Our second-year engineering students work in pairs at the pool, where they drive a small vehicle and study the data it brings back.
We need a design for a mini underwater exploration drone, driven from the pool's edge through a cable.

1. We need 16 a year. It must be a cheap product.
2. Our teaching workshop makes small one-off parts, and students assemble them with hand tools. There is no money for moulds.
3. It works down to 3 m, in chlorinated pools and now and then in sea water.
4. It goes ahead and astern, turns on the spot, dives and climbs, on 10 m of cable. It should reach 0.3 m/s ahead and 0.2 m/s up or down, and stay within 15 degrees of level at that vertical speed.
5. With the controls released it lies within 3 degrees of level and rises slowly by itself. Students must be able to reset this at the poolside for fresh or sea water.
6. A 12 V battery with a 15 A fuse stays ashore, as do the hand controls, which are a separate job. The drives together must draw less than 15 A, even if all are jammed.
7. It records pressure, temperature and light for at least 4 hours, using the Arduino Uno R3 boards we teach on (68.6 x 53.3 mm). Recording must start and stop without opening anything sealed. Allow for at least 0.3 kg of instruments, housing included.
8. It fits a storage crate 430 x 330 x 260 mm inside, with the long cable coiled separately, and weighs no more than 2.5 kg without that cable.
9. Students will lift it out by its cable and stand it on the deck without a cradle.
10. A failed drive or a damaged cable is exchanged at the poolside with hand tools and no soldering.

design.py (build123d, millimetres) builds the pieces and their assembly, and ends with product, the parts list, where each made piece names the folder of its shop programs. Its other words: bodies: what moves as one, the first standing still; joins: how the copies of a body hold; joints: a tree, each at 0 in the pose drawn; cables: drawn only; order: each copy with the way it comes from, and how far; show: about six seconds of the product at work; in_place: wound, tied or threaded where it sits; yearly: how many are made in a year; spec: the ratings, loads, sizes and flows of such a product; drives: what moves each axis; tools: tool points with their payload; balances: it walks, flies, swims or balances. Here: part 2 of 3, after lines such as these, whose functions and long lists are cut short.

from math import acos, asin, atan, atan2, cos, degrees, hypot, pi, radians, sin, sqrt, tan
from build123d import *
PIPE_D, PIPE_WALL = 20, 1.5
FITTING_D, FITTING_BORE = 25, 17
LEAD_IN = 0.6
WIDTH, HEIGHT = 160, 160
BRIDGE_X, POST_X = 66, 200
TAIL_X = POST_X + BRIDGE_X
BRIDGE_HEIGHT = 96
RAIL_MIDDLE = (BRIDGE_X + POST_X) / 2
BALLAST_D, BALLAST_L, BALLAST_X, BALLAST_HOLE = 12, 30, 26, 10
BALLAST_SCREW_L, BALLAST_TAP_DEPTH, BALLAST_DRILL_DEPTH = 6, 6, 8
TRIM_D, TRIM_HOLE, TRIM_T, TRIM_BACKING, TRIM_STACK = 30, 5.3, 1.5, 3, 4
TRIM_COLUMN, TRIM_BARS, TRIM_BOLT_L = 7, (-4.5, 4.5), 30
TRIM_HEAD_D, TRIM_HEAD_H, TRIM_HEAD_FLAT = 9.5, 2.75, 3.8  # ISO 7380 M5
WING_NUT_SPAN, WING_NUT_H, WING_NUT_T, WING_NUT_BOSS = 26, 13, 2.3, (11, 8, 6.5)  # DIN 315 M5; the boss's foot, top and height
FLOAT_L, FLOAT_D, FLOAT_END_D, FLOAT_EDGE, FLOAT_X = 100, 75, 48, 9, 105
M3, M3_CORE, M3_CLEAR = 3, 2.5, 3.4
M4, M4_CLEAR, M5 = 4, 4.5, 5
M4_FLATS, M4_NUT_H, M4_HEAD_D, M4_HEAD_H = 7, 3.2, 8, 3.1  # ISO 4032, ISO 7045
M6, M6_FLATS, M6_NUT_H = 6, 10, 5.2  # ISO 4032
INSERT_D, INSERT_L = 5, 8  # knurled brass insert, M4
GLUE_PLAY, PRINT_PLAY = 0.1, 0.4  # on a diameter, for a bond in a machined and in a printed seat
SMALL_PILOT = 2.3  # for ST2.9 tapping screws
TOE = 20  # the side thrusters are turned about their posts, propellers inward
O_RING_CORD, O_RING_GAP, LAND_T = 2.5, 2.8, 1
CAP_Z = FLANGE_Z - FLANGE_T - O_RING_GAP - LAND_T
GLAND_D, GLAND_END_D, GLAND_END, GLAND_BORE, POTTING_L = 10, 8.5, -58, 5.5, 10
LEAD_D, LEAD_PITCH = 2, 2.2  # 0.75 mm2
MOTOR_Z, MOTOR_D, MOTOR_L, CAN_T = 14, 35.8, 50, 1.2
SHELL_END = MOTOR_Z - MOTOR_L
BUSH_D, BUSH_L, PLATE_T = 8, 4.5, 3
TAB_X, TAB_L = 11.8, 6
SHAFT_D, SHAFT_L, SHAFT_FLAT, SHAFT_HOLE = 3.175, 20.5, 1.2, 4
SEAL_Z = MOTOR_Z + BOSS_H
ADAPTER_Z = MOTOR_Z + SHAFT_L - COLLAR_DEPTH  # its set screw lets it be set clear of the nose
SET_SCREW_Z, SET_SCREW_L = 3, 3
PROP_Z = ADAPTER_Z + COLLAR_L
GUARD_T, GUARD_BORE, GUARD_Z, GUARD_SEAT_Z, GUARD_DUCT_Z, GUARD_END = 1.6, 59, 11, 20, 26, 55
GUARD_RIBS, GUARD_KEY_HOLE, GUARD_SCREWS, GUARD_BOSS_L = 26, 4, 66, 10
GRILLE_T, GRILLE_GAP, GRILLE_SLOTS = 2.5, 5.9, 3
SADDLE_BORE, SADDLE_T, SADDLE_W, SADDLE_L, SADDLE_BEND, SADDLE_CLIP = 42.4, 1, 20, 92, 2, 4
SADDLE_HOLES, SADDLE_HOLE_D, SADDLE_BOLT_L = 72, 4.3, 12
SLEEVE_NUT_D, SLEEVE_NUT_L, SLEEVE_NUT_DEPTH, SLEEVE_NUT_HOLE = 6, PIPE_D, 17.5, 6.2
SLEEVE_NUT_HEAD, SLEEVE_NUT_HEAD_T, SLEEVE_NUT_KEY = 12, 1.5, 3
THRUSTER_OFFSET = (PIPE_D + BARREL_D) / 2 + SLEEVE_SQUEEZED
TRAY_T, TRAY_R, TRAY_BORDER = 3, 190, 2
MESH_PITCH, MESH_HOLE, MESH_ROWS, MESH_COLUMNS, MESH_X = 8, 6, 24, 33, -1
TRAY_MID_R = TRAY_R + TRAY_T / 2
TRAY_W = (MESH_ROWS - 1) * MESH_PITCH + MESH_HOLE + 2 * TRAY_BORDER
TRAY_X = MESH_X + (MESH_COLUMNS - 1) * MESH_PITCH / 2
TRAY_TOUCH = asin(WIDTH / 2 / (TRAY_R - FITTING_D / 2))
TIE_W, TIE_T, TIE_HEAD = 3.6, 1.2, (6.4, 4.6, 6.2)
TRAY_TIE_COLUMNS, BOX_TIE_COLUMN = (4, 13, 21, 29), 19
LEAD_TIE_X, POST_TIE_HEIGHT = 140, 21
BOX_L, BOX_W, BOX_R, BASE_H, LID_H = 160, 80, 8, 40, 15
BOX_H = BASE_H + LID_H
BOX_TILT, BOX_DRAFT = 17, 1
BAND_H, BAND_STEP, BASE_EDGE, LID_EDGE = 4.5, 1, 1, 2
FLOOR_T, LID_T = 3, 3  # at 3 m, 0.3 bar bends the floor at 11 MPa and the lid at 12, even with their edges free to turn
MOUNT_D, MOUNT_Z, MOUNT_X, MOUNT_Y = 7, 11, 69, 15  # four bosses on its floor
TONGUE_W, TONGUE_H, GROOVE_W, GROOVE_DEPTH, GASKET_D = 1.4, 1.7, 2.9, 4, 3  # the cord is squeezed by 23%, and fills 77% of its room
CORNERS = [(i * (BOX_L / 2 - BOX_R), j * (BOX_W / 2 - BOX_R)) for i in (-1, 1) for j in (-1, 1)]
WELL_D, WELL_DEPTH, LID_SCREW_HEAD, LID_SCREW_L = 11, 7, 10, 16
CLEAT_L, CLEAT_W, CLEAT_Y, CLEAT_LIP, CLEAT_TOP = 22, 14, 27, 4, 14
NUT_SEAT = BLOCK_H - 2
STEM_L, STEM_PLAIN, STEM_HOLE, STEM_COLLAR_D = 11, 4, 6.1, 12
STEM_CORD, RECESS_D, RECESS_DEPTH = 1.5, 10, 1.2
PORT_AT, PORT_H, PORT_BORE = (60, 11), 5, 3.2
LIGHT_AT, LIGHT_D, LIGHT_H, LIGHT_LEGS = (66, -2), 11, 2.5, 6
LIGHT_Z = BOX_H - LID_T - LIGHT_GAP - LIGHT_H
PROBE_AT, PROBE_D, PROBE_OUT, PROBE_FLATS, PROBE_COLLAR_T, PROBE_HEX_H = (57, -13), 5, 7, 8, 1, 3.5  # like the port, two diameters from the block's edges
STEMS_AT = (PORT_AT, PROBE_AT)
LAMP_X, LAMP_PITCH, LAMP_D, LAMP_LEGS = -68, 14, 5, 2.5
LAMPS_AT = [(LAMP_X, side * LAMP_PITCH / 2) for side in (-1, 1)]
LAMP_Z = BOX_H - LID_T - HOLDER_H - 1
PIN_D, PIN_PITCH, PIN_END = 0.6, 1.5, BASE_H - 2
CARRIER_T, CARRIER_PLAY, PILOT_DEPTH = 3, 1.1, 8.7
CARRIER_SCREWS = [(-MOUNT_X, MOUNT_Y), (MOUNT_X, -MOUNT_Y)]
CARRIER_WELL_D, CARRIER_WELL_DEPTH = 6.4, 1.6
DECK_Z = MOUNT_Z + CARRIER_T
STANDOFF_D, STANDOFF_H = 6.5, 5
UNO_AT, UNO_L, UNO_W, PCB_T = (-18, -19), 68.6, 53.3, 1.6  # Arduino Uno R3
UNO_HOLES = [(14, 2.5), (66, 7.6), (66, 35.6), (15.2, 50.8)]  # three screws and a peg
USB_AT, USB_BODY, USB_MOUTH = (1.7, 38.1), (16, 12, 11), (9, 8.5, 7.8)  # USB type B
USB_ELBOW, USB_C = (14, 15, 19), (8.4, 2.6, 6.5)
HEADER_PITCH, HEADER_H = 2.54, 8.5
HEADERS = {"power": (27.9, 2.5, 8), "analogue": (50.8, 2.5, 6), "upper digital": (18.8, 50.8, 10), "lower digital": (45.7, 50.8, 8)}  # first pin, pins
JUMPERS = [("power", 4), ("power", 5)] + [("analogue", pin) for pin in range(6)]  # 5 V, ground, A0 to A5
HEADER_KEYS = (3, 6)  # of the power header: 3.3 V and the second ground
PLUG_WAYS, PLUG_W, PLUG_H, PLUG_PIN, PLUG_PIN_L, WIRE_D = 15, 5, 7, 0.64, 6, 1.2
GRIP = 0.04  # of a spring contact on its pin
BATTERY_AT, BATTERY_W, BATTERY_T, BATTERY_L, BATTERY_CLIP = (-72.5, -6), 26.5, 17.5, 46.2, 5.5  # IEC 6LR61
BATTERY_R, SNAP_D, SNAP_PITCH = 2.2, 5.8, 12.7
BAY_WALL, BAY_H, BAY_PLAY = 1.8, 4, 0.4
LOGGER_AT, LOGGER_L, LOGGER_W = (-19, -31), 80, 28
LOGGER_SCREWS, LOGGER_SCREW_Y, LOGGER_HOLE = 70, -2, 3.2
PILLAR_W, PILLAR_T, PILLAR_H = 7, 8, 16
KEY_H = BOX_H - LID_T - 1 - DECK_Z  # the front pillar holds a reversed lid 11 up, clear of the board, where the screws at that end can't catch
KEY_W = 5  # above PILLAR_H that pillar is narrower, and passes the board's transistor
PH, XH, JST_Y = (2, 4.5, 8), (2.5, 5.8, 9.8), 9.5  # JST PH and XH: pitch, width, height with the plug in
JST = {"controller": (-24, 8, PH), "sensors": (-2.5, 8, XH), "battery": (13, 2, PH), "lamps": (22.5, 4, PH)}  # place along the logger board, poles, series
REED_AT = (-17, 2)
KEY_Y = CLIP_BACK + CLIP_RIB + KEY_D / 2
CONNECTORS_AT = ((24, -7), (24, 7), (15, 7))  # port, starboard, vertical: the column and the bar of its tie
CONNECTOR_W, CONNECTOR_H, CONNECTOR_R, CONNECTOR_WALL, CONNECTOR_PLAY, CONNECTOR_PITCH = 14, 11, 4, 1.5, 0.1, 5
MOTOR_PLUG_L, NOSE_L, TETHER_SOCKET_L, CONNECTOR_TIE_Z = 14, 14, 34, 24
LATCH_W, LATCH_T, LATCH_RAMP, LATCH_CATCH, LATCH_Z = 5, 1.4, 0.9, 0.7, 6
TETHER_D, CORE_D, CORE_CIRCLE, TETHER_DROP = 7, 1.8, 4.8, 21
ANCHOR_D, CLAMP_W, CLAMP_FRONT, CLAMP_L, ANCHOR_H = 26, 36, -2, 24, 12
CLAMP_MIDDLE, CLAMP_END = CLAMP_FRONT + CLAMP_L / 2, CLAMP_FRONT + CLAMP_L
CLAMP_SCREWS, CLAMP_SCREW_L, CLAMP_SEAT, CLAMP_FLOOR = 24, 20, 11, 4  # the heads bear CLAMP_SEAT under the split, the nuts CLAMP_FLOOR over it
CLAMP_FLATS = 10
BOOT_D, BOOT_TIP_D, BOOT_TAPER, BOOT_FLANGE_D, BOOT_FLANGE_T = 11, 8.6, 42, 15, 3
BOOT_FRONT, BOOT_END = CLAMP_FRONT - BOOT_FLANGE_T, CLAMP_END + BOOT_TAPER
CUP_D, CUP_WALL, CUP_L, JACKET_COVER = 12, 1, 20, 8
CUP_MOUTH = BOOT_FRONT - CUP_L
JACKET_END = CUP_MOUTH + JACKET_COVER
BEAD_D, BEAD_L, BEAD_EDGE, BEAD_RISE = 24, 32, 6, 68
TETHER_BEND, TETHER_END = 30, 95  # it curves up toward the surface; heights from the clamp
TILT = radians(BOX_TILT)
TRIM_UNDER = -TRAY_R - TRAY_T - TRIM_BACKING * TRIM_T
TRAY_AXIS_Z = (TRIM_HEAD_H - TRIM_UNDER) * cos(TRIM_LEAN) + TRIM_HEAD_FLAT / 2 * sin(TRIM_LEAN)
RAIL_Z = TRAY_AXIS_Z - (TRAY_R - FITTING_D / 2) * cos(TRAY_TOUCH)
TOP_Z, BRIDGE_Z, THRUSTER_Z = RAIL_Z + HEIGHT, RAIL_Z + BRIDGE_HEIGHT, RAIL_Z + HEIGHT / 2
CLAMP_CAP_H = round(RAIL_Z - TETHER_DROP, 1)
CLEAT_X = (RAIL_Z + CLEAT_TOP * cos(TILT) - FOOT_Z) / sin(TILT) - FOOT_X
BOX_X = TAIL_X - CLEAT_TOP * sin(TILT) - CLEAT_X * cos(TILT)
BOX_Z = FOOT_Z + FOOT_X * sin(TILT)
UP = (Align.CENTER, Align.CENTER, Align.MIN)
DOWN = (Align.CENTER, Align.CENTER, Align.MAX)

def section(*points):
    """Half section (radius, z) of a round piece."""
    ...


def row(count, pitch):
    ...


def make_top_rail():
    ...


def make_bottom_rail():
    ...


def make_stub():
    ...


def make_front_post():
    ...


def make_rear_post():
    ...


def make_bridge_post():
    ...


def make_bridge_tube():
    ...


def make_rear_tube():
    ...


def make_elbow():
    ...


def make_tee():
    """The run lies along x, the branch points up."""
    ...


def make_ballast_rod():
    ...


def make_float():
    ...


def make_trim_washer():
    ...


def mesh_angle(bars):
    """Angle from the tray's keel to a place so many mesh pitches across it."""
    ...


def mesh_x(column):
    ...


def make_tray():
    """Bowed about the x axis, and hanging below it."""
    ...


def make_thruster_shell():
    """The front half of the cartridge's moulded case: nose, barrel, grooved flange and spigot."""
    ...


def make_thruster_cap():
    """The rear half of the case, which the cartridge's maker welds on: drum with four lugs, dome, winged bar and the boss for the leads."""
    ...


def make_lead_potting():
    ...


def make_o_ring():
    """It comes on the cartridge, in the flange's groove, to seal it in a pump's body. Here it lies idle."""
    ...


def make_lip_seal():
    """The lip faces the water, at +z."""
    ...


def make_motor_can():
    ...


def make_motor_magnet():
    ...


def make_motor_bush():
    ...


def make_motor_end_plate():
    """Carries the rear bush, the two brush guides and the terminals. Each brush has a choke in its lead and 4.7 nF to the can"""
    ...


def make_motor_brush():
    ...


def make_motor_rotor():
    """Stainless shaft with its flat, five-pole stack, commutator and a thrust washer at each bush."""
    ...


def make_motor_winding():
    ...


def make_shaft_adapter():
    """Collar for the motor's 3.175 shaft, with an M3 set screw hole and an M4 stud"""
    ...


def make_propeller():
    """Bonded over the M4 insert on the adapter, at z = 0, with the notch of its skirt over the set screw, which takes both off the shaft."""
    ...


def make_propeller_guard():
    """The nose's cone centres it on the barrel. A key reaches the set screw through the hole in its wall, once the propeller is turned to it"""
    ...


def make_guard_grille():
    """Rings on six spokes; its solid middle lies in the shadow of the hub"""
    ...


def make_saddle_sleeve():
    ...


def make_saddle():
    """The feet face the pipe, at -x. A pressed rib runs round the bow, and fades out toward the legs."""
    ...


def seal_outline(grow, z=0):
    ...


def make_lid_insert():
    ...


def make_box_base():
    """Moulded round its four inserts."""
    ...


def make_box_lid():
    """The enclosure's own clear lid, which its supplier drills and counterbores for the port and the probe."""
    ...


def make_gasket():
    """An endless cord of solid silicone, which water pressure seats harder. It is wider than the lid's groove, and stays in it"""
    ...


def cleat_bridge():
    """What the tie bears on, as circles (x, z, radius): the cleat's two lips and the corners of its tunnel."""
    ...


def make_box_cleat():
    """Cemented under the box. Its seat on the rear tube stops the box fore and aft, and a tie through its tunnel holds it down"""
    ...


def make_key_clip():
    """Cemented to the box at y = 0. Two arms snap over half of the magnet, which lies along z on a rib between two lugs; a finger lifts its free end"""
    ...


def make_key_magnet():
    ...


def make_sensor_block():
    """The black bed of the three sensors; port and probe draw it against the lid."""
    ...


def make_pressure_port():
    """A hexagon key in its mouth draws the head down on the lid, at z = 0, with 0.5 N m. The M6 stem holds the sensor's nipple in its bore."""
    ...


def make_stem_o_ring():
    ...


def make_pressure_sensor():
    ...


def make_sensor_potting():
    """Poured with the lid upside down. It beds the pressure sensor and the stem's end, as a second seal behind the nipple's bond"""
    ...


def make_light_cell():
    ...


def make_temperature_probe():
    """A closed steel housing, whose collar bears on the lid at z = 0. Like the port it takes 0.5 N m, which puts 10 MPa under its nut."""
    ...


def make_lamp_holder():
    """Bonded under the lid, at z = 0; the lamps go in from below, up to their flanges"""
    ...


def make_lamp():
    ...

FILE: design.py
def on_uno(x, y):
    return UNO_AT[0] + x, UNO_AT[1] + y


BATTERY_MIDDLE = (BATTERY_AT[0] + BATTERY_L / 2, BATTERY_AT[1])
BAY_L, BAY_W = BATTERY_L + BATTERY_CLIP + 2 * BAY_PLAY, BATTERY_W + 2 * BAY_PLAY


def make_carrier():
    """Mounting plate on the base's four bosses: standoffs for the controller, a bay for the battery, pillars for the logger board"""
    outline = seal_outline(-TONGUE_W / 2 - CARRIER_PLAY)
    with BuildPart() as carrier:
        extrude(outline, CARRIER_T, dir=(0, 0, 1))
        with BuildSketch():
            with Locations(on_uno(UNO_L / 2 + 4, UNO_W / 2 - 4)):
                RectangleRounded(UNO_L - 30, UNO_W - 16, 5)
        extrude(amount=CARRIER_T, mode=Mode.SUBTRACT)
        with BuildSketch(Plane.XY.offset(CARRIER_T)):
            with Locations(BATTERY_MIDDLE):
                with Locations((BATTERY_CLIP / 2, 0)):
                    Rectangle(BAY_L + 2 * BAY_WALL, BAY_W + 2 * BAY_WALL)
                    Rectangle(BAY_L, BAY_W, mode=Mode.SUBTRACT)
                Rectangle(2 * TIE_W, 2 * BAY_W, mode=Mode.SUBTRACT)
            with Locations((BATTERY_AT[0], BATTERY_AT[1] - BAY_W / 2)):  # open where the plate's corner is rounded
                Rectangle(4 * BAY_WALL, 4 * BAY_WALL, mode=Mode.SUBTRACT)
        extrude(amount=BAY_H)
        with Locations(BATTERY_MIDDLE):  # slots for the battery's tie
            with GridLocations(0, BATTERY_W + 2 * TIE_T, 1, 2):
                Box(TIE_W + 1.4, 2 * TIE_T, CARRIER_T, align=UP, mode=Mode.SUBTRACT)
        with Locations(*[(*on_uno(*at), 0) for at in UNO_HOLES]):
            Cylinder(STANDOFF_D / 2, CARRIER_T + STANDOFF_H, align=UP)
        with Locations(on_uno(*UNO_HOLES[-1])):
            Cylinder(1.4, CARRIER_T + STANDOFF_H + PCB_T, align=UP)
        with Locations(*[on_uno(*at) for at in UNO_HOLES[:-1]]):
            Hole(SMALL_PILOT / 2)
        with Locations(*[(*at, CARRIER_T) for at in CARRIER_SCREWS]):
            CounterBoreHole(M3_CLEAR / 2, CARRIER_WELL_D / 2, CARRIER_WELL_DEPTH)
        with Locations((LOGGER_AT[0], LOGGER_AT[1] + PILLAR_T / 2, CARRIER_T)):
            with Locations(((KEY_W - PILLAR_W - LOGGER_SCREWS) / 2, 0)):
                Box(KEY_W, PILLAR_T, KEY_H, align=UP)
            with GridLocations(LOGGER_SCREWS, 0, 2, 1):
                Box(PILLAR_W, PILLAR_T, PILLAR_H, align=UP)
                with Locations((0, 0, LOGGER_W / 2 + LOGGER_SCREW_Y)):
                    Cylinder(SMALL_PILOT / 2, PILLAR_T, rotation=(90, 0, 0), mode=Mode.SUBTRACT)
    return carrier.part


def make_logger_board():
    """Fuse, reed switch, 5 V regulator, sensor filters and memory; it stands on edge along the port wall."""
    with BuildPart() as board:
        with BuildSketch():
            Rectangle(LOGGER_L, LOGGER_W)
            with Locations(*[(x, LOGGER_SCREW_Y) for x in row(2, LOGGER_SCREWS)]):
                Circle(LOGGER_HOLE / 2, mode=Mode.SUBTRACT)
        extrude(amount=PCB_T)
    return board.part


def jst_socket(name):
    """A keyed header with its plug in, as one piece"""
    _, poles, (pitch, width, height) = JST[name]
    with BuildPart() as socket:
        Box((poles + 1) * pitch - 0.1, width, height - 2, align=UP)
        Box(poles * pitch + 1, width - 1, height, align=UP)
        with Locations((0, width / 2, height - 2)):
            Box((poles - 1) * pitch, 1, 4, align=DOWN, mode=Mode.SUBTRACT)
    return socket.part


def make_eight_pole_socket():
    return jst_socket("controller")


def make_sensor_socket():
    return jst_socket("sensors")


def make_lamp_socket():
    return jst_socket("lamps")


def make_battery_socket():
    return jst_socket("battery")


def header_pin(name, pin):
    return HEADERS[name][0] + pin * HEADER_PITCH, HEADERS[name][1]


def make_controller():
    with BuildPart() as board:
        with BuildSketch():
            Rectangle(UNO_L, UNO_W, align=Align.MIN)
            with Locations(*UNO_HOLES):
                Circle(1.6, mode=Mode.SUBTRACT)
        extrude(amount=PCB_T)
        with Locations((18, 9, PCB_T), (25, 9, PCB_T)):  # capacitors
            Cylinder(3.1, 6, align=UP)
        with Locations((19, 26, PCB_T)):  # crystal
            Box(11, 4.5, 3.5, align=UP)
    return board.part


def controller_header(pins):
    with BuildPart() as header:
        with Locations(*[(k * HEADER_PITCH, 0) for k in range(pins)]):
            Box(HEADER_PITCH, HEADER_PITCH, HEADER_H, align=UP)
            Box(PLUG_PIN - GRIP, PLUG_PIN - GRIP, HEADER_H, align=UP, mode=Mode.SUBTRACT)
    return header.part


def make_six_pin_header():
    return controller_header(6)


def make_eight_pin_header():
    return controller_header(8)


def make_ten_pin_header():
    return controller_header(10)


def make_processor():
    with BuildPart() as chip:
        Box(35.5, 10, 3.5, align=UP)
        Box(34.5, 7, 7.5, align=UP)
    return chip.part


def make_usb_socket():
    with BuildPart() as usb:
        Box(*USB_BODY, align=UP)
        with Locations(((USB_MOUTH[0] - USB_BODY[0]) / 2, 0, USB_BODY[2] / 2)):
            Box(*USB_MOUTH, mode=Mode.SUBTRACT)
    return usb.part


def make_usb_elbow():
    """It stays in the controller's socket, whose mouth is at x = 0. With the lid off, a straight plug goes into its top"""
    (length, _, height), neck = USB_ELBOW, 1.5
    below = USB_BODY[2] / 2 + 1
    with BuildPart() as elbow:
        with Locations((-neck - length / 2, 0, -below)):
            Box(*USB_ELBOW, align=UP)
        fillet(elbow.edges().filter_by(Axis.Z), 2)
        with Locations((-neck, 0, 0)):
            Box(neck + USB_MOUTH[0], USB_MOUTH[1] + GRIP, USB_MOUTH[2] + GRIP, align=(Align.MIN, Align.CENTER, Align.CENTER))
        with BuildSketch(Plane.XY.offset(height - below)):
            with Locations((-neck - length / 2, 0)):
                SlotOverall(*USB_C[:2], rotation=90)
        extrude(amount=-USB_C[2], mode=Mode.SUBTRACT)
    return elbow.part


def make_power_jack():
    with BuildPart() as jack:
        Box(12.8, 9, 11, align=UP)
        with Locations((-6.4, 0, 6.5)):
            Cylinder(3.2, 18, rotation=(0, 90, 0), mode=Mode.SUBTRACT)
    return jack.part


def make_jumper_plug():
    """From the first socket of the power header. The wires leave its side."""
    first = HEADERS["power"][0]
    with BuildPart() as plug:
        with Locations(((PLUG_WAYS - 1) * HEADER_PITCH / 2, 0)):
            Box(PLUG_WAYS * HEADER_PITCH, PLUG_W, PLUG_H, align=UP)
        with Locations(*[(header_pin(*pin)[0] - first, 0) for pin in JUMPERS]):
            Box(PLUG_PIN, PLUG_PIN, PLUG_PIN_L, align=DOWN)
    return plug.part


def make_header_key():
    with BuildPart() as key:
        Box(PLUG_PIN, PLUG_PIN, HEADER_H, align=DOWN)
    return key.part


def make_battery():
    with BuildPart() as battery:
        with BuildSketch():
            RectangleRounded(BATTERY_W, BATTERY_T, BATTERY_R)
        extrude(amount=BATTERY_L)
        with Locations((0, 0, BATTERY_L)):
            with GridLocations(SNAP_PITCH, 0, 2, 1):
                Cylinder(SNAP_D / 2, 2.3, align=UP)
    return battery.part


def make_battery_clip():
    with BuildPart() as clip:
        with BuildSketch():
            RectangleRounded(BATTERY_W, BATTERY_T, 2 * BATTERY_R)
        extrude(amount=BATTERY_CLIP)
        with GridLocations(SNAP_PITCH, 0, 2, 1):
            Cylinder((SNAP_D - GRIP) / 2, 2.5, align=UP, mode=Mode.SUBTRACT)
    return clip.part


# ---------------------------------------------------------------- ties, motor plugs, tether and screws

def taut_loop(rounds, grow):
    """The outline of a band drawn tight round circles (x, y, radius), listed anticlockwise."""
    if len(rounds) == 1:
        with BuildSketch() as sketch:
            Circle(rounds[0][2] + grow)
        return sketch.sketch
    pairs = list(zip(rounds, rounds[1:] + rounds[:1]))
    normals = [atan2(b[1] - a[1], b[0] - a[0]) - acos((a[2] - b[2]) / hypot(b[0] - a[0], b[1] - a[1])) for a, b in pairs]
    with BuildSketch() as sketch:
        with BuildLine():
            for (a, b), normal, following in zip(pairs, normals, normals[1:] + normals[:1]):
                Line(*[(x + (r + grow) * cos(normal), y + (r + grow) * sin(normal)) for x, y, r in (a, b)])
                if b[2] + grow:
                    CenterArc(b[:2], b[2] + grow, degrees(normal), degrees(following - normal) % 360)
        make_face()
    return sketch.sketch


def cable_tie(rounds, head_at, head_angle):
    """A closed tie about z. Its head stands on the band at head_at, turned head_angle from y, with the tail cut short."""
    with BuildPart() as tie:
        with Locations(Location(head_at, head_angle)):
            Box(*TIE_HEAD, align=(Align.CENTER, Align.MIN, Align.CENTER))
            fillet(tie.edges(), TIE_T / 2)
            Box(TIE_T, TIE_HEAD[1] + 1.5, TIE_W, align=(Align.CENTER, Align.MIN, Align.CENTER))
        extrude(taut_loop(rounds, TIE_T), TIE_W / 2, both=True)
        extrude(taut_loop(rounds, 0), TIE_W, both=True, mode=Mode.SUBTRACT)
    return tie.part


def under_tray(angle):
    """A point on the tray's underside, across and up from its axis."""
    return (TRAY_R + TRAY_T) * sin(angle), -(TRAY_R + TRAY_T) * cos(angle)


BAR_HALF = (MESH_PITCH - MESH_HOLE) / 2 / MESH_PITCH


def bars_under(outermost):
    """Where a tie bears on the lengthwise bars, between two holes either side of the keel."""
    bars = [-outermost - BAR_HALF, *range(1 - outermost, outermost), outermost + BAR_HALF]
    return [under_tray(mesh_angle(k)) for k in bars]


def make_tray_tie():
    """About a bottom rail and the tray's edge; y points to the tray's axis."""
    edge = [mesh_angle(MESH_ROWS / 2 - 1 - BAR_HALF), mesh_angle(MESH_ROWS / 2 - 1 + BAR_HALF), TRAY_W / 2 / TRAY_MID_R]
    corners = [under_tray(angle - TRAY_TOUCH) for angle in edge]
    r = PIPE_D / 2
    return cable_tie([(0, 0, r)] + [(x, y + TRAY_R - FITTING_D / 2, 0) for x, y in corners], (0, r + TIE_T / 2), 0)


def make_float_tie():
    return cable_tie([(0, 0, PIPE_D / 2)], (0, (PIPE_D + TIE_T) / 2), 0)


def leads_on(d):
    """Where two leads lie side by side on a round of that diameter, across and up from its centre."""
    return [(x, sqrt((d / 2 + LEAD_D / 2 + 0.1) ** 2 - x**2)) for x in row(2, -LEAD_PITCH)]


def lead_tie(d):
    return cable_tie([(0, 0, d / 2)] + [(x, y, LEAD_D / 2 + 0.1) for x, y in leads_on(d)], (-(d + TIE_T) / 2, 0), 90)


def make_lead_tie():
    return lead_tie(PIPE_D)


def make_post_tie():
    return lead_tie(FITTING_D - 0.2)


# How far along the box its front tie lies
BOX_TIE_X = (mesh_x(BOX_TIE_COLUMN) - BOX_X) * cos(TILT) + (TRAY_AXIS_Z - sqrt(TRAY_MID_R**2 - (BOX_W / 2) ** 2) - BOX_Z) * sin(TILT)


def make_front_box_tie():
    """Over the lid, down through the mesh and under it."""
    drop = BOX_Z + (BOX_TIE_X + TIE_W / 2) * sin(TILT) - TRAY_AXIS_Z
    lid = [(y, BOX_H - LID_EDGE, LID_EDGE) for y in row(2, 2 * LID_EDGE - BOX_W)]
    return cable_tie(lid + [(y, (z - drop) / cos(TILT), 0) for y, z in bars_under(BOX_W // 2 // MESH_PITCH)], (BOX_W / 3, BOX_H + TIE_T / 2), 0)


def make_rear_box_tie():
    """About the rear tube and through a cleat; its head lies aft, where a finger releases it."""
    r, head = (PIPE_D + TIE_T) / 2, -20
    return cable_tie([(0, 0, PIPE_D / 2)] + cleat_bridge(), (r * cos(radians(head)), r * sin(radians(head))), head - 90)


CONNECTOR_CORNERS = [(i * (CONNECTOR_W / 2 - CONNECTOR_R), j * (CONNECTOR_H / 2 - CONNECTOR_R), CONNECTOR_R) for i, j in ((1, -1), (1, 1), (-1, 1), (-1, -1))]
CONNECTOR_DROP = sqrt((TRAY_R - CONNECTOR_R) ** 2 - CONNECTOR_CORNERS[0][0] ** 2) + CONNECTOR_CORNERS[0][1]


def make_connector_tie():
    """About a tether socket and the bar under it."""
    return cable_tie(CONNECTOR_CORNERS + [(y, z + CONNECTOR_DROP, 0) for y, z in bars_under(0)], (0, (CONNECTOR_H + TIE_T) / 2), 0)


def make_battery_tie():
    top = [(x, BATTERY_T - BATTERY_R, BATTERY_R) for x in row(2, 2 * BATTERY_R - BATTERY_W)]
    return cable_tie(top + [(x, -CARRIER_T, 0) for x in row(2, BATTERY_W)], (0, BATTERY_T + TIE_T / 2), 0)


def connector_outline(inset, key=False):
    with BuildSketch() as sketch:
        RectangleRounded(CONNECTOR_W - 2 * inset, CONNECTOR_H - 2 * inset, CONNECTOR_R - inset)
        if key:
            with Locations((0, -CONNECTOR_H / 2)):
                Rectangle(2 * inset - 1, 2 * inset + 2, mode=Mode.SUBTRACT)
    return sketch.sketch


def make_motor_plug():
    """Its keyed nose goes in along z. A thumb on the latch's tail lifts the hook."""
    top = CONNECTOR_H / 2
    arm, hook, tip, root = top + LATCH_RAMP + CONNECTOR_PLAY, top + LATCH_RAMP - LATCH_CATCH, LATCH_Z + 3, -MOTOR_PLUG_L / 2
    with BuildPart() as plug:
        extrude(connector_outline(0), -MOTOR_PLUG_L)
        extrude(connector_outline(CONNECTOR_WALL + CONNECTOR_PLAY, key=True), NOSE_L)
        chamfer(plug.edges().group_by(Axis.Z)[-1], LEAD_IN / 2)
        with BuildSketch(Plane.YZ):
            Polygon((top, root), (top, root + LATCH_T), (arm, root + LATCH_T), (arm, LATCH_Z), (hook, LATCH_Z), (hook, LATCH_Z + 1), (arm, tip), (arm + LATCH_T, tip),
                    (arm + LATCH_T, root), (arm + 2 * LATCH_T, -MOTOR_PLUG_L), (arm + LATCH_T, -MOTOR_PLUG_L), (arm, root), align=None)
        extrude(amount=LATCH_W / 2, both=True)
    return plug.part


def make_tether_socket():
    """The live half, with its mouth at z = 0 and a ramp for the plug's latch."""
    top, catch = CONNECTOR_H / 2, LATCH_Z - CONNECTOR_PLAY
    with BuildPart() as socket:
        extrude(connector_outline(0), TETHER_SOCKET_L)
        extrude(connector_outline(CONNECTOR_WALL, key=True), NOSE_L + CONNECTOR_PLAY, mode=Mode.SUBTRACT)
        with BuildSketch(Plane.YZ):
            Polygon((top, catch - 4), (top + LATCH_RAMP, catch - 1), (top + LATCH_RAMP, catch), (top, catch), align=None)
        extrude(amount=LATCH_W / 2, both=True)
    return socket.part


def clamp_groove(z):
    """The square that the two V-grooves close to, about the tether at height z."""
    with BuildSketch(Plane.YZ) as sketch:
        with Locations((0, z)):
            Rectangle(CLAMP_FLATS, CLAMP_FLATS, rotation=45)
    return sketch.sketch


CLAMP_HOLES = [(CLAMP_MIDDLE, y) for y in row(2, CLAMP_SCREWS)]


def make_tether_anchor():
    """A ring round the rear tube, which lies along y, with the upper half of the clamp under it. Cement only keeps it from turning"""
    r, split_z = ANCHOR_D / 2, -TETHER_DROP
    with BuildPart() as anchor:
        with BuildSketch(Plane.XZ):
            Circle(r)
            Polygon((CLAMP_FRONT, 0), (CLAMP_FRONT, split_z), (CLAMP_END, split_z), (CLAMP_END, split_z + ANCHOR_H), (r * cos(radians(30)), r / 2), align=None)
            Circle((PIPE_D + PRINT_PLAY) / 2, mode=Mode.SUBTRACT)
        extrude(amount=CLAMP_W / 2, both=True)
        chamfer([e for e in anchor.edges().filter_by(GeomType.CIRCLE) if e.radius < r - 1], LEAD_IN)
        extrude(clamp_groove(split_z), CLAMP_END, both=True, mode=Mode.SUBTRACT)
        with Locations(*[(*at, split_z) for at in CLAMP_HOLES]):
            Cylinder(M4_CLEAR / 2, CLAMP_SCREW_L - CLAMP_SEAT + 1, align=UP, mode=Mode.SUBTRACT)
        with BuildSketch(Plane.XY.offset(split_z + CLAMP_FLOOR)):  # the nuts slide in from the sides
            for x, y in CLAMP_HOLES:
                with Locations((x, y)):
                    RegularPolygon((M4_FLATS + PRINT_PLAY) / 2, 6, major_radius=False, rotation=30)
                with Locations((x, 2 * y)):
                    Rectangle(M4_FLATS + PRINT_PLAY, CLAMP_SCREWS)
        extrude(amount=M4_NUT_H + PRINT_PLAY, mode=Mode.SUBTRACT)
    return anchor.part


def make_clamp_cap():
    """Two screws draw it shut on the anchor, at z = 0. Its underside is the vehicle's rear foot"""
    with BuildPart() as cap:
        with Locations((CLAMP_MIDDLE, 0)):
            Box(CLAMP_L, CLAMP_W, CLAMP_CAP_H, align=DOWN)
        fillet(cap.edges().filter_by(Axis.Z), 2)
        chamfer(cap.edges().group_by(Axis.Z)[0], LEAD_IN)
        extrude(clamp_groove(0), CLAMP_END, both=True, mode=Mode.SUBTRACT)
        with Locations(*[Location((*at, -CLAMP_CAP_H), (180, 0, 0)) for at in CLAMP_HOLES]):
            CounterBoreHole(M4_CLEAR / 2, M4_HEAD_D / 2 + PRINT_PLAY, CLAMP_CAP_H - CLAMP_SEAT)
    return cap.part


def make_tether_boot():
    """A stock rubber cord guard"""
    bore, r, flange = TETHER_D / 2, BOOT_D / 2, BOOT_FLANGE_D / 2
    with BuildPart() as boot:
        revolve(section((bore, BOOT_FRONT), (flange, BOOT_FRONT), (flange, CLAMP_FRONT), (r, CLAMP_FRONT), (r, CLAMP_END), (BOOT_TIP_D / 2, BOOT_END), (bore, BOOT_END)))
    return boot.part


def make_potting_tube():
    with BuildPart() as tube:
        Cylinder(CUP_D / 2, CUP_L, align=UP)
        Hole(CUP_D / 2 - CUP_WALL)
    return tube.part


def make_tether_potting():
    """Poured with its tube standing on the boot's flange. It closes the jacket's cut end round each core, and carries no pull"""
    with BuildPart() as potting:
        with BuildSketch(Plane.XY.offset(CUP_MOUTH)):
            Circle(CUP_D / 2 - CUP_WALL - 0.02)
            with PolarLocations(CORE_CIRCLE / 2, 6, 30):
                Circle(CORE_D / 2 + 0.02, mode=Mode.SUBTRACT)
        extrude(amount=CUP_L)
        with Locations((0, 0, JACKET_END)):
            Cylinder(TETHER_D / 2 + 0.02, CUP_L, align=UP, mode=Mode.SUBTRACT)
    return potting.part


def make_tether_float():
    with BuildPart() as bead:
        Cylinder(BEAD_D / 2, BEAD_L)
        fillet(bead.edges().filter_by(GeomType.CIRCLE), BEAD_EDGE)
        Hole(TETHER_D / 2)
    return bead.part


def pan_screw(d, length, head_d, head_h, point=0, edge=None):
    """Pan head with a cross recess; a tapping screw has a point, and a cheese head a small edge."""
    tip = [(d / 2, point - length), (d / 10, -length)] if point else [(d / 2, d / 8 - length), (d * 3 / 8, -length)]
    with BuildPart() as screw:
        revolve(section((0, head_h), (head_d / 2, head_h), (head_d / 2, 0), (d / 2, 0), *tip, (0, -length)))
        fillet(screw.edges().group_by(Axis.Z)[-1], edge or head_h * 0.55)
        with Locations(Pos(0, 0, head_h), Location((0, 0, head_h), (0, 0, 90))):
            Box(head_d / 2, d / 5, head_h * 0.6, align=DOWN, mode=Mode.SUBTRACT)
    return screw.part


def make_saddle_screw():
    return pan_screw(M4, SADDLE_BOLT_L, M4_HEAD_D, M4_HEAD_H)


def make_clamp_screw():
    return pan_screw(M4, CLAMP_SCREW_L, M4_HEAD_D, M4_HEAD_H)


def make_board_screw():
    return pan_screw(2.9, 9.5, 5.5, 2.4, 2.3)


def make_lid_screw():
    """Its white head lies flush in the lid."""
    return pan_screw(M4, LID_SCREW_L, LID_SCREW_HEAD, WELL_DEPTH, edge=LEAD_IN)


def make_ballast_screw():
    return pan_screw(M3, BALLAST_SCREW_L, 5.6, 2.4)


def make_set_screw():
    with BuildPart() as screw:
        Cylinder(M3 / 2, SET_SCREW_L, align=DOWN)
        chamfer(screw.edges().group_by(Axis.Z)[0], 0.35)
        with BuildSketch():
            RegularPolygon(0.75, 6, major_radius=False)
        extrude(amount=-1.2, mode=Mode.SUBTRACT)
    return screw.part


def make_trim_bolt():
    head_d, head_h, flat, rim = TRIM_HEAD_D, TRIM_HEAD_H, TRIM_HEAD_FLAT / 2, 0.4
    with BuildPart() as bolt:
        with BuildSketch(Plane.XZ):
            with BuildLine():
                Polyline((flat, head_h), (0, head_h), (0, -TRIM_BOLT_L), (M5 / 2 - LEAD_IN, -TRIM_BOLT_L), (M5 / 2, LEAD_IN - TRIM_BOLT_L), (M5 / 2, 0), (head_d / 2, 0), (head_d / 2, rim))
                RadiusArc((head_d / 2, rim), (flat, head_h), -M5)
            make_face()
        revolve()
        with BuildSketch(Plane.XY.offset(head_h)):
            RegularPolygon(1.5, 6, major_radius=False)
        extrude(amount=-2, mode=Mode.SUBTRACT)
    return bolt.part


def make_wing_nut():
    foot, top, boss_h = WING_NUT_BOSS
    ear = 0.3 * WING_NUT_H
    with BuildPart() as nut:
        for side in (-1, 1):
            with BuildSketch(Plane.XZ):
                add(taut_loop([(side * (WING_NUT_SPAN / 2 - ear), WING_NUT_H - ear, ear), (side * 3, boss_h / 2, 2.3)], 0))
            extrude(amount=WING_NUT_T / 2, both=True)
        Cone(foot / 2, top / 2, boss_h, align=UP)
        Hole(M5 / 2)
    return nut.part


def hexagon_nut(d, flats, h):
    r, edge = flats / 2, d / 10
    with BuildPart() as nut:
        with BuildSketch():
            RegularPolygon(r, 6, major_radius=False)
            Circle(d / 2, mode=Mode.SUBTRACT)
        extrude(amount=h)
        revolve(section((0, 0), (r, 0), (r + 2 * edge, edge), (r + 2 * edge, h - edge), (r, h), (0, h)), mode=Mode.INTERSECT)
    return nut.part


def make_port_nut():
    return hexagon_nut(M6, M6_FLATS, M6_NUT_H)


def make_clamp_nut():
    return hexagon_nut(M4, M4_FLATS, M4_NUT_H)


def make_saddle_nut():
    """A sleeve nut: its flat head lies on the pipe at z = 0, and its sleeve is as long as the pipe is thick."""
    with BuildPart() as nut:
        Cylinder(SLEEVE_NUT_HEAD / 2, SLEEVE_NUT_HEAD_T, align=UP)
        fillet(nut.edges().group_by(Axis.Z)[-1], 0.6 * SLEEVE_NUT_HEAD_T)
        Cylinder(SLEEVE_NUT_D / 2, SLEEVE_NUT_L, align=DOWN)
        chamfer(nut.edges().group_by(Axis.Z)[0], LEAD_IN / 2)
        with Locations((0, 0, -SLEEVE_NUT_L)):
            Cylinder(M4 / 2, SLEEVE_NUT_DEPTH, align=UP, mode=Mode.SUBTRACT)
        with BuildSketch(Plane.XY.offset(SLEEVE_NUT_HEAD_T)):
            RegularPolygon(SLEEVE_NUT_KEY / 2, 6, major_radius=False)
        extrude(amount=-SLEEVE_NUT_KEY, mode=Mode.SUBTRACT)
    return nut.part


def make_insert():
    with BuildPart() as insert:
        Cylinder(INSERT_D / 2, INSERT_L, align=DOWN)
        Hole(M4 / 2)
    return insert.part


# ---------------------------------------------------------------- places

def place(origin, x_dir, z_dir):
    return Plane(origin, x_dir, z_dir).location


def spot(where, *point):
    return (where * Pos(*point)).position


def way(where, *direction):
    return spot(where, *direction) - where.position


AFT, FORE, ABOVE, BELOW = (1, 0, 0), (-1, 0, 0), (0, 0, 1), (0, 0, -1)
SIDES = (-1, 1)  # port, starboard
RAIL_YS = [side * WIDTH / 2 for side in SIDES]

# The pipes that carry the port, starboard and vertical thrusters: x points to the thruster, z the way it blows.
MOUNTS = [place((POST_X, side * WIDTH / 2, THRUSTER_Z), (sin(radians(TOE)), side * cos(radians(TOE)), 0), (cos(radians(TOE)), -side * sin(radians(TOE)), 0)) for side in SIDES]
MOUNTS.append(place((BRIDGE_X, 0, BRIDGE_Z), AFT, ABOVE))
CARRYING_PIPES = {name: mount * Rot(90, 0, 0) for name, mount in zip(("Rear post-1", "Rear post-2", "Bridge tube-1"), MOUNTS)}
REAR_TUBE = place((TAIL_X, 0, RAIL_Z), BELOW, (0, 1, 0))
BOLTS = [mount * Location((0, y, 0), (0, 90, 0)) for mount in MOUNTS for y in row(2, SADDLE_HOLES)]  # through the pipes
THRUSTERS = [mount * Pos(THRUSTER_OFFSET, 0, 0) for mount in MOUNTS]
MOTORS = [thruster * Pos(0, 0, MOTOR_Z) for thruster in THRUSTERS]
BLADE_PHASES = (40, 10, 0)
ROTORS = [thruster * Rot(0, 0, phase) for thruster, phase in zip(THRUSTERS, BLADE_PHASES)]
BOX = Location((BOX_X, 0, BOX_Z), (0, -BOX_TILT, 0))
UNO = BOX * Pos(*UNO_AT, DECK_Z + STANDOFF_H)
LOGGER = BOX * place((LOGGER_AT[0], LOGGER_AT[1] - PCB_T, DECK_Z + LOGGER_W / 2), FORE, (0, 1, 0))
BATTERY = BOX * place((*BATTERY_AT, DECK_Z + BATTERY_T / 2), (0, 1, 0), AFT)
CLEATS = [BOX * Pos(CLEAT_X, side * CLEAT_Y, -CLEAT_TOP) for side in SIDES]
KEY_Z = DECK_Z + LOGGER_W / 2 + REED_AT[1]
KEY_WALL = BOX_W / 2 - BAND_STEP - (BASE_H - KEY_Z) * tan(radians(BOX_DRAFT))
KEY_CLIP = BOX * Location((LOGGER_AT[0] - REED_AT[0], -KEY_WALL, KEY_Z), (BOX_DRAFT, 0, 0)) * place((0, 0, 0), ABOVE, AFT)
ANCHOR = Pos(TAIL_X, 0, RAIL_Z)
CLAMP = ANCHOR * Pos(0, 0, -TETHER_DROP)
TETHER = CLAMP * place((0, 0, 0), (0, 1, 0), AFT)
BEAD_X = BOOT_END + TETHER_BEND
TRIM_POSTS = [Pos(mesh_x(TRIM_COLUMN), 0, TRAY_AXIS_Z) * Rot(degrees(mesh_angle(bars)), 0, 0) for bars in TRIM_BARS]
TRIM_ON = -sqrt(TRAY_R**2 - (TRIM_D / 2) ** 2)
TRIM_LEVELS = [TRIM_UNDER + k * TRIM_T for k in range(TRIM_BACKING)] + [TRIM_ON + k * TRIM_T for k in range(TRIM_STACK)]
CONNECTORS = [place((mesh_x(column), 0, TRAY_AXIS_Z), (0, 1, 0), AFT) * Rot(0, 0, degrees(mesh_angle(bar))) * Pos(0, -CONNECTOR_DROP, -CONNECTOR_TIE_Z) for column, bar in CONNECTORS_AT]
POST_TIES_AT = ((POST_X, -1), (POST_X, 1), (BRIDGE_X, 1))
PLUG_Z = DECK_Z + STANDOFF_H + PCB_T + HEADER_H

if __name__ == "__main__":
    elbow, tee, stub, board_screw = make_elbow(), make_tee(), make_stub(), make_board_screw()
    top_rail, bottom_rail, front_post, rear_post, bridge_post = make_top_rail(), make_bottom_rail(), make_front_post(), make_rear_post(), make_bridge_post()

    ballast_rod, ballast_screw, buoy, tray_tie, lead_band, post_tie = make_ballast_rod(), make_ballast_screw(), make_float(), make_tray_tie(), make_lead_tie(), make_post_tie()
    shell, cap, potting, o_ring, lip_seal, saddle = make_thruster_shell(), make_thruster_cap(), make_lead_potting(), make_o_ring(), make_lip_seal(), make_saddle()
    can, magnet, bush, end_plate, brush = make_motor_can(), make_motor_magnet(), make_motor_bush(), make_motor_end_plate(), make_motor_brush()
    rotor, winding, adapter, set_screw, propeller = make_motor_rotor(), make_motor_winding(), make_shaft_adapter(), make_set_screw(), make_propeller()
    insert, lid_screw, lamp, port_nut, stem_o_ring = make_insert(), make_lid_screw(), make_lamp(), make_port_nut(), make_stem_o_ring()
    eight_pins, header_key, float_tie = make_eight_pin_header(), make_header_key(), make_float_tie()
    guard, grille = make_propeller_guard(), make_guard_grille()
    motor_plug, tether_socket, connector_tie = make_motor_plug(), make_tether_socket(), make_connector_tie()
    sleeve, saddle_screw, saddle_nut, clamp_screw, clamp_nut = make_saddle_sleeve(), make_saddle_screw(), make_saddle_nut(), make_clamp_screw(), make_clamp_nut()
    trim_bolt, trim_washer, wing_nut = make_trim_bolt(), make_trim_washer(), make_wing_nut()
    lid_insert, cleat, cleat_tie = make_lid_insert(), make_box_cleat(), make_rear_box_tie()
    assembly = Compound(children=[
        *[place((0, y, RAIL_Z), AFT, ABOVE) * elbow for y in RAIL_YS],  # Elbow
        *[place((TAIL_X, y, RAIL_Z), FORE, (0, -y, 0)) * elbow for y in RAIL_YS],  # Elbow
        *[place((BRIDGE_X, y, BRIDGE_Z), (0, -y, 0), BELOW) * elbow for y in RAIL_YS],  # Elbow
        *[place((0, y, TOP_Z), AFT, BELOW) * elbow for y in RAIL_YS],  # Elbow
        *[place((POST_X, y, TOP_Z), FORE, BELOW) * elbow for y in RAIL_YS],  # Elbow
        *[Pos(x, y, RAIL_Z) * tee for x in (BRIDGE_X, POST_X) for y in RAIL_YS],  # Tee
        *[place((x, y, RAIL_Z), BELOW, AFT) * stub for x in (BRIDGE_X / 2, TAIL_X - BRIDGE_X / 2) for y in RAIL_YS],  # Stub
        *[place((RAIL_MIDDLE, y, RAIL_Z), BELOW, AFT) * bottom_rail for y in RAIL_YS],  # Bottom rail
        *[place((BALLAST_X, y, RAIL_Z - (PIPE_D - BALLAST_D) / 2 + PIPE_WALL), BELOW, AFT) * ballast_rod for y in RAIL_YS],  # Ballast rod
        *[place((BALLAST_X + BALLAST_HOLE, y, RAIL_Z - PIPE_D / 2), AFT, BELOW) * ballast_screw for y in RAIL_YS],  # Ballast screw
        *[Pos(0, y, THRUSTER_Z) * front_post for y in RAIL_YS],  # Front post
        *[CARRYING_PIPES[f"Rear post-{n}"] * rear_post for n in (1, 2)],  # Rear post
        *[Pos(BRIDGE_X, y, RAIL_Z + BRIDGE_HEIGHT / 2) * bridge_post for y in RAIL_YS],  # Bridge post
        CARRYING_PIPES["Bridge tube-1"] * make_bridge_tube(),  # Bridge tube-1
        REAR_TUBE * make_rear_tube(),  # Rear tube-1
        *[place((POST_X / 2, y, TOP_Z), ABOVE, AFT) * top_rail for y in RAIL_YS],  # Top rail
        *[place((FLOAT_X, y, TOP_Z), (0, 0, -y), AFT) * buoy for y in RAIL_YS],  # Float
        *[place((FLOAT_X + x, y, TOP_Z), (0, 0, y), AFT) * float_tie for y in RAIL_YS for x in row(2, FLOAT_L + TIE_HEAD[2])],  # Float tie
        Pos(TRAY_X, 0, TRAY_AXIS_Z) * make_tray(),  # Tray-1
        *[place((mesh_x(k), side * WIDTH / 2, RAIL_Z), (0, side * cos(TRAY_TOUCH), sin(TRAY_TOUCH)), (side, 0, 0)) * tray_tie for k in TRAY_TIE_COLUMNS for side in SIDES],  # Tray tie
        *[post * Location((0, 0, TRIM_UNDER), (180, 0, 0)) * trim_bolt for post in TRIM_POSTS],  # Trim bolt
        *[post * Pos(0, 0, z) * trim_washer for post in TRIM_POSTS for z in TRIM_LEVELS],  # Trim washer
        *[post * Pos(0, 0, TRIM_LEVELS[-1] + TRIM_T) * wing_nut for post in TRIM_POSTS],  # Wing nut
        *[thruster * shell for thruster in THRUSTERS],  # Thruster shell
        *[thruster * cap for thruster in THRUSTERS],  # Thruster cap
        *[thruster * Pos(0, 0, GLAND_END) * potting for thruster in THRUSTERS],  # Lead potting
        *[thruster * Pos(0, 0, CAP_Z + LAND_T + O_RING_GAP / 2) * o_ring for thruster in THRUSTERS],  # Cap O-ring
        *[thruster * Pos(0, 0, SEAL_Z) * lip_seal for thruster in THRUSTERS],  # Lip seal
        *[motor * can for motor in MOTORS],  # Motor can
        *[motor * Rot(0, 0, angle) * magnet for motor in MOTORS for angle in (0, 180)],  # Motor magnet
        *[motor * Pos(0, 0, z) * bush for motor in MOTORS for z in (-CAN_T, PLATE_T - MOTOR_L - BUSH_L)],  # Motor bush
        *[motor * end_plate for motor in MOTORS],  # Motor end plate
        *[motor * Rot(0, 0, angle) * brush for motor in MOTORS for angle in (0, 180)],  # Motor brush
        *[shaft * Pos(0, 0, MOTOR_Z) * rotor for shaft in ROTORS],  # Motor rotor
        *[shaft * Pos(0, 0, MOTOR_Z) * winding for shaft in ROTORS],  # Motor winding
        *[shaft * Pos(0, 0, ADAPTER_Z) * adapter for shaft in ROTORS],  # Shaft adapter
        *[shaft * Location((SHAFT_FLAT + SET_SCREW_L, 0, ADAPTER_Z + SET_SCREW_Z), (0, 90, 0)) * set_screw for shaft in ROTORS],  # Set screw
        *[shaft * Pos(0, 0, PROP_Z) * propeller for shaft in ROTORS],  # Propeller
        *[shaft * Pos(0, 0, PROP_Z + INSERT_L) * insert for shaft in ROTORS],  # Hub insert
        *[shaft * guard for shaft in ROTORS],  # Propeller guard
        *[shaft * Pos(0, 0, GUARD_END) * grille for shaft in ROTORS],  # Guard grille
        *[shaft * Pos(0, y, GUARD_END + GRILLE_T) * board_screw for shaft in ROTORS for y in row(2, GUARD_SCREWS)],  # Guard screw
        *[thruster * sleeve for thruster in THRUSTERS],  # Saddle sleeve
        *[thruster * saddle for thruster in THRUSTERS],  # Saddle
        *[bolt * Pos(0, 0, PIPE_D / 2 + SADDLE_T) * saddle_screw for bolt in BOLTS],  # Saddle screw
        *[bolt * Rot(180, 0, 0) * Pos(0, 0, PIPE_D / 2) * saddle_nut for bolt in BOLTS],  # Saddle nut
        BOX * make_box_base(),  # Box base-1
        *[BOX * Pos(*at, BASE_H) * lid_insert for at in CORNERS],  # Lid insert
        *[at * cleat for at in CLEATS],  # Box cleat
        KEY_CLIP * make_key_clip(),  # Key clip-1
        KEY_CLIP * Pos(0, KEY_Y, 0) * make_key_magnet(),  # Key magnet-1
        BOX * Pos(0, 0, BASE_H) * make_box_lid(),  # Box lid-1
        BOX * Pos(0, 0, BASE_H + GROOVE_DEPTH - GASKET_D / 2) * make_gasket(),  # Gasket-1
        *[BOX * Pos(*at, BOX_H - WELL_DEPTH) * lid_screw for at in CORNERS],  # Lid screw
        BOX * Pos(0, 0, BASE_H) * make_sensor_block(),  # Sensor block-1
        BOX * Pos(*PORT_AT, BOX_H) * make_pressure_port(),  # Pressure port-1
        *[BOX * Pos(*at, BASE_H + NUT_SEAT - M6_NUT_H) * port_nut for at in STEMS_AT],  # Port nut
        *[BOX * Pos(*at, BOX_H - RECESS_DEPTH / 2) * stem_o_ring for at in STEMS_AT],  # Stem O-ring
        BOX * Pos(*PORT_AT, BOX_H - STEM_L) * make_pressure_sensor(),  # Pressure sensor-1
        BOX * Pos(*PORT_AT, BASE_H) * make_sensor_potting(),  # Sensor potting-1
        BOX * Pos(*LIGHT_AT, LIGHT_Z) * make_light_cell(),  # Light cell-1
        BOX * Pos(*PROBE_AT, BOX_H) * make_temperature_probe(),  # Temperature probe-1
        BOX * Pos(LAMP_X, 0, BOX_H - LID_T) * make_lamp_holder(),  # Lamp holder-1
        *[BOX * Pos(*at, LAMP_Z) * lamp for at in LAMPS_AT],  # Status lamp
        BOX * Pos(0, 0, MOUNT_Z) * make_carrier(),  # Carrier-1
        *[BOX * Pos(*at, DECK_Z - CARRIER_WELL_DEPTH) * board_screw for at in CARRIER_SCREWS],  # Carrier screw
        UNO * make_controller(),  # Controller-1
        UNO * Pos(*HEADERS["analogue"][:2], PCB_T) * make_six_pin_header(),  # Six pin header-1
        *[UNO * Pos(*HEADERS[name][:2], PCB_T) * eight_pins for name in ("power", "lower digital")],  # Eight pin header
        UNO * Pos(*HEADERS["upper digital"][:2], PCB_T) * make_ten_pin_header(),  # Ten pin header-1
        UNO * Pos(46.5, 16.5, PCB_T) * make_processor(),  # Processor-1
        UNO * Pos(*USB_AT, PCB_T) * make_usb_socket(),  # USB socket-1
        UNO * Pos(USB_AT[0] - USB_BODY[0] / 2, USB_AT[1], PCB_T + USB_BODY[2] / 2) * make_usb_elbow(),  # USB elbow-1
        UNO * Pos(4.6, 7.6, PCB_T) * make_power_jack(),  # Power jack-1
        *[UNO * Pos(*at, PCB_T) * board_screw for at in UNO_HOLES[:-1]],  # Controller screw
        *[BOX * Pos(*on_uno(*header_pin("power", pin)), PLUG_Z) * header_key for pin in HEADER_KEYS],  # Header key
        BOX * Pos(*on_uno(*header_pin("power", 0)), PLUG_Z) * make_jumper_plug(),  # Jumper plug-1
        LOGGER * make_logger_board(),  # Logger board-1
        *[LOGGER * Location((x, LOGGER_SCREW_Y, 0), (180, 0, 0)) * board_screw for x in row(2, LOGGER_SCREWS)],  # Logger screw
        LOGGER * Pos(JST["controller"][0], JST_Y, PCB_T) * make_eight_pole_socket(),  # Eight pole socket-1
        LOGGER * Pos(JST["sensors"][0], JST_Y, PCB_T) * make_sensor_socket(),  # Sensor socket-1
        LOGGER * Pos(JST["lamps"][0], JST_Y, PCB_T) * make_lamp_socket(),  # Lamp socket-1
        LOGGER * Pos(JST["battery"][0], JST_Y, PCB_T) * make_battery_socket(),  # Battery socket-1
        BATTERY * make_battery(),  # Battery-1
        BATTERY * Pos(0, 0, BATTERY_L) * make_battery_clip(),  # Battery clip-1
        BOX * place((*BATTERY_MIDDLE, DECK_Z), (0, 1, 0), AFT) * make_battery_tie(),  # Battery tie-1
        BOX * place((BOX_TIE_X, 0, 0), (0, 1, 0), AFT) * make_front_box_tie(),  # Front box tie-1
        *[at * Rot(90, 0, 0) * cleat_tie for at in CLEATS],  # Rear box tie
        *[place((LEAD_TIE_X, side * WIDTH / 2, RAIL_Z), (0, side, 0), (side, 0, 0)) * lead_band for side in SIDES],  # Lead tie
        *[place((x, side * WIDTH / 2, RAIL_Z + POST_TIE_HEIGHT), FORE, (0, 0, side)) * post_tie for x, side in POST_TIES_AT],  # Post tie
        *[at * motor_plug for at in CONNECTORS],  # Motor plug
        *[at * tether_socket for at in CONNECTORS],  # Tether socket
        *[at * Pos(0, 0, CONNECTOR_TIE_Z) * connector_tie for at in CONNECTORS],  # Connector tie
        ANCHOR * make_tether_anchor(),  # Tether anchor-1
        CLAMP * make_clamp_cap(),  # Clamp cap-1
        *[CLAMP * Location((*at, -CLAMP_SEAT), (180, 0, 0)) * clamp_screw for at in CLAMP_HOLES],  # Clamp screw
        *[CLAMP * Location((*at, CLAMP_FLOOR), (0, 0, 30)) * clamp_nut for at in CLAMP_HOLES],  # Clamp nut
        TETHER * make_tether_boot(),  # Tether boot-1
        TETHER * Pos(0, 0, CUP_MOUTH) * make_potting_tube(),  # Potting tube-1
        TETHER * make_tether_potting(),  # Tether potting-1
        CLAMP * Pos(BEAD_X, 0, BEAD_RISE) * make_tether_float(),  # Tether float-1
    ])


# ---------------------------------------------------------------- wiring

def cable(d, finish, stations):
    return {"d": d, "finish": finish, "through": [["frame", list(point), list(Vector(heading).normalized())] for point, heading in stations]}


def within(where, stations):
    return [(spot(where, *point), way(where, *heading)) for point, heading in stations]


def out_of_cap(thruster, hand):
    """From a motor terminal through the potted boss."""
    z, x, bend = SHELL_END - 4.4, hand * LEAD_PITCH / 2, 3.2 * LEAD_D
    return within(thruster, [((hand * TAB_X, 0, z), (-hand, 0, 0)), ((x + hand * bend, 0, z), (-hand, 0, 0)), ((x, 0, z - bend), BELOW), ((x, 0, GLAND_END), BELOW)])


def paired(route, hand):
    """One lead of a pair that follows (point, heading); it lies to the left or right, and fore or aft where the pair runs upright."""
    stations = []
    for point, heading in route:
        left = Vector(ABOVE).cross(Vector(heading))
        stations.append((Vector(point) + (left.normalized() if left.length else Vector(AFT)) * hand * LEAD_PITCH / 2, Vector(heading)))
    return stations


def at_connector(n, z, hand, heading):
    """A wire seal in the end of a motor plug or a tether socket; hand 1 is the one to starboard."""
    return within(CONNECTORS[n], [((hand * CONNECTOR_PITCH / 2, 0, z), heading)])


def down_post(x):
    """Under the tie on a tee's branch, on its inboard side."""
    return [((x, POST_TIE_Y, RAIL_Z + POST_TIE_HEIGHT + z), BELOW) for z in (TIE_W, -TIE_W)]


def on_side(side, stations):
    return [(Vector(p.X, side * p.Y, p.Z), Vector(h.X, side * h.Y, h.Z)) for p, h in stations]


POST_TIE_Y = WIDTH / 2 - leads_on(FITTING_D - 0.2)[0][1]


def side_lead(side, hand):
    """It hangs in a loop, goes down the rear post and forward along the rail under two ties, and turns back into its plug."""
    rail_top = RAIL_Z + leads_on(PIPE_D)[0][1]
    route = [
        ((POST_X - 59, WIDTH / 2 + 40, THRUSTER_Z), (-0.5, -0.85, -0.1)),
        ((POST_X - 66, WIDTH / 2 + 20, THRUSTER_Z - 10), (-0.1, -0.3, -1)),
        ((POST_X - 52, WIDTH / 2 + 14, THRUSTER_Z - 21), (1, -0.3, 0)),
        ((POST_X - 27, WIDTH / 2 - 7, THRUSTER_Z - 32), (0.75, -0.45, -0.5)),
        ((POST_X - 8, POST_TIE_Y, THRUSTER_Z - 45), (0.85, 0, -0.5)),
        *down_post(POST_X),
        ((POST_X - 12, WIDTH / 2 - 16, RAIL_Z + 7), FORE),
        ((LEAD_TIE_X + 27, WIDTH / 2 - 15, RAIL_Z + 9), (-1, 0.25, 0.15)),
        ((LEAD_TIE_X + TIE_W, WIDTH / 2, rail_top), FORE),
        ((LEAD_TIE_X - TIE_W, WIDTH / 2, rail_top), FORE),
        ((LEAD_TIE_X - 18, WIDTH / 2 - 14, RAIL_Z + 9), (0, -1, -0.35)),
        ((LEAD_TIE_X - 7, WIDTH / 2 - 26, RAIL_Z - 6), (0.7, -0.1, -0.7)),
    ]
    return out_of_cap(THRUSTERS[side > 0], -hand) + on_side(side, paired(route, hand) + at_connector(1, -MOTOR_PLUG_L, hand, ABOVE))


def vertical_lead(hand):
    """It crosses to the starboard bridge post, goes down it under a tie, and turns aft into its plug."""
    x = BRIDGE_X + THRUSTER_OFFSET
    across = [
        ((x - 6, 6, BRIDGE_Z + GLAND_END - 10), (-0.7, 0.7, 0)),
        ((x - 20, 28, BRIDGE_Z + GLAND_END - 6), (-0.55, 0.8, 0.2)),
        ((BRIDGE_X, POST_TIE_Y - 11, RAIL_Z + POST_TIE_HEIGHT + 15), (-0.1, 1, 0)),
    ]
    down = down_post(BRIDGE_X) + [((BRIDGE_X + 1, POST_TIE_Y - 8, RAIL_Z - 4), (0.15, -0.4, -1))]
    return out_of_cap(THRUSTERS[2], hand) + paired(across, -hand) + paired(down, hand) + at_connector(2, -MOTOR_PLUG_L, hand, ABOVE)


def out_of_potting(angle):
    x, y = CORE_CIRCLE / 2 * cos(radians(angle)), CORE_CIRCLE / 2 * sin(radians(angle))
    return within(TETHER, [((x, y, z), BELOW) for z in (JACKET_END, CUP_MOUTH)])


def side_core(side, hand):
    """From the jacket, through the potting, and out under the box to its socket."""
    route = [((TAIL_X - 45, 28, RAIL_Z - TETHER_DROP + hand), (-0.2, 1, 0.05))]
    return on_side(side, out_of_potting(30 * hand) + paired(route, -hand) + at_connector(1, TETHER_SOCKET_L, hand, BELOW))


def vertical_core(hand):
    """It runs forward on the tray, and comes out from under the box ahead of its tie."""
    z, x = RAIL_Z - TETHER_DROP, mesh_x(BOX_TIE_COLUMN)
    route = [((TAIL_X - 62, 0, z - 2), (-1, 0, -0.15)), ((x + 8, 10, z - 8), (-0.85, 0.5, 0)), ((x - 6, 37, z - 5), (-0.25, 1, 0.25))]
    return out_of_potting(90 * hand) + paired(route, -hand) + at_connector(2, TETHER_SOCKET_L, hand, BELOW)


def tether():
    return within(CLAMP, [((x, 0, 0), AFT) for x in (JACKET_END, BOOT_END)] + [((BEAD_X, 0, z), ABOVE) for z in (TETHER_BEND, BEAD_RISE, TETHER_END)])


SOCKET_Z = DECK_Z + LOGGER_W / 2 + JST_Y
WIRE_BEND, WIRE_PITCH = 4.5, 1.5
ACROSS, TO_PORT = (0, 1, 0), (0, -1, 0)


def pole_x(name, pole):
    """Pole 0 is the one nearest to the sensor end."""
    along, poles, series = JST[name]
    return LOGGER_AT[0] - along - row(poles, series[0])[pole]


def from_socket(name, pole):
    return [((pole_x(name, pole), LOGGER_AT[1] + JST[name][2][2], SOCKET_Z), ACROSS)]


def jumper(pole):
    """From the logger board, in a flat bow low over the controller, into the side of the plug."""
    (x, y), start, z = on_uno(*header_pin(*JUMPERS[pole])), pole_x("controller", pole), PLUG_Z + PLUG_H / 2
    r = min((x - start) / 2, 10 + pole)
    turn, middle = y + PLUG_W / 2 + 4 + pole, (SOCKET_Z + z) / 2
    straight = [((x - r, turn + r, middle - 0.5), (1, 0, -0.15))] if x - start > 2 * r + 3 else []
    bow = [((start, turn, SOCKET_Z), ACROSS), ((start + r, turn + r, middle), (1, 0, -2 / r)), *straight, ((x, turn, z), TO_PORT)]
    return within(BOX, from_socket("controller", pole) + bow + [((x, y + PLUG_W / 2, z), TO_PORT)])


SENSOR_PINS = [(at[0], at[1] + y) for at, pins in ((PROBE_AT, row(3, PIN_PITCH)), (LIGHT_AT, row(2, LIGHT_LEGS)), (PORT_AT, row(3, PIN_PITCH))) for y in pins]
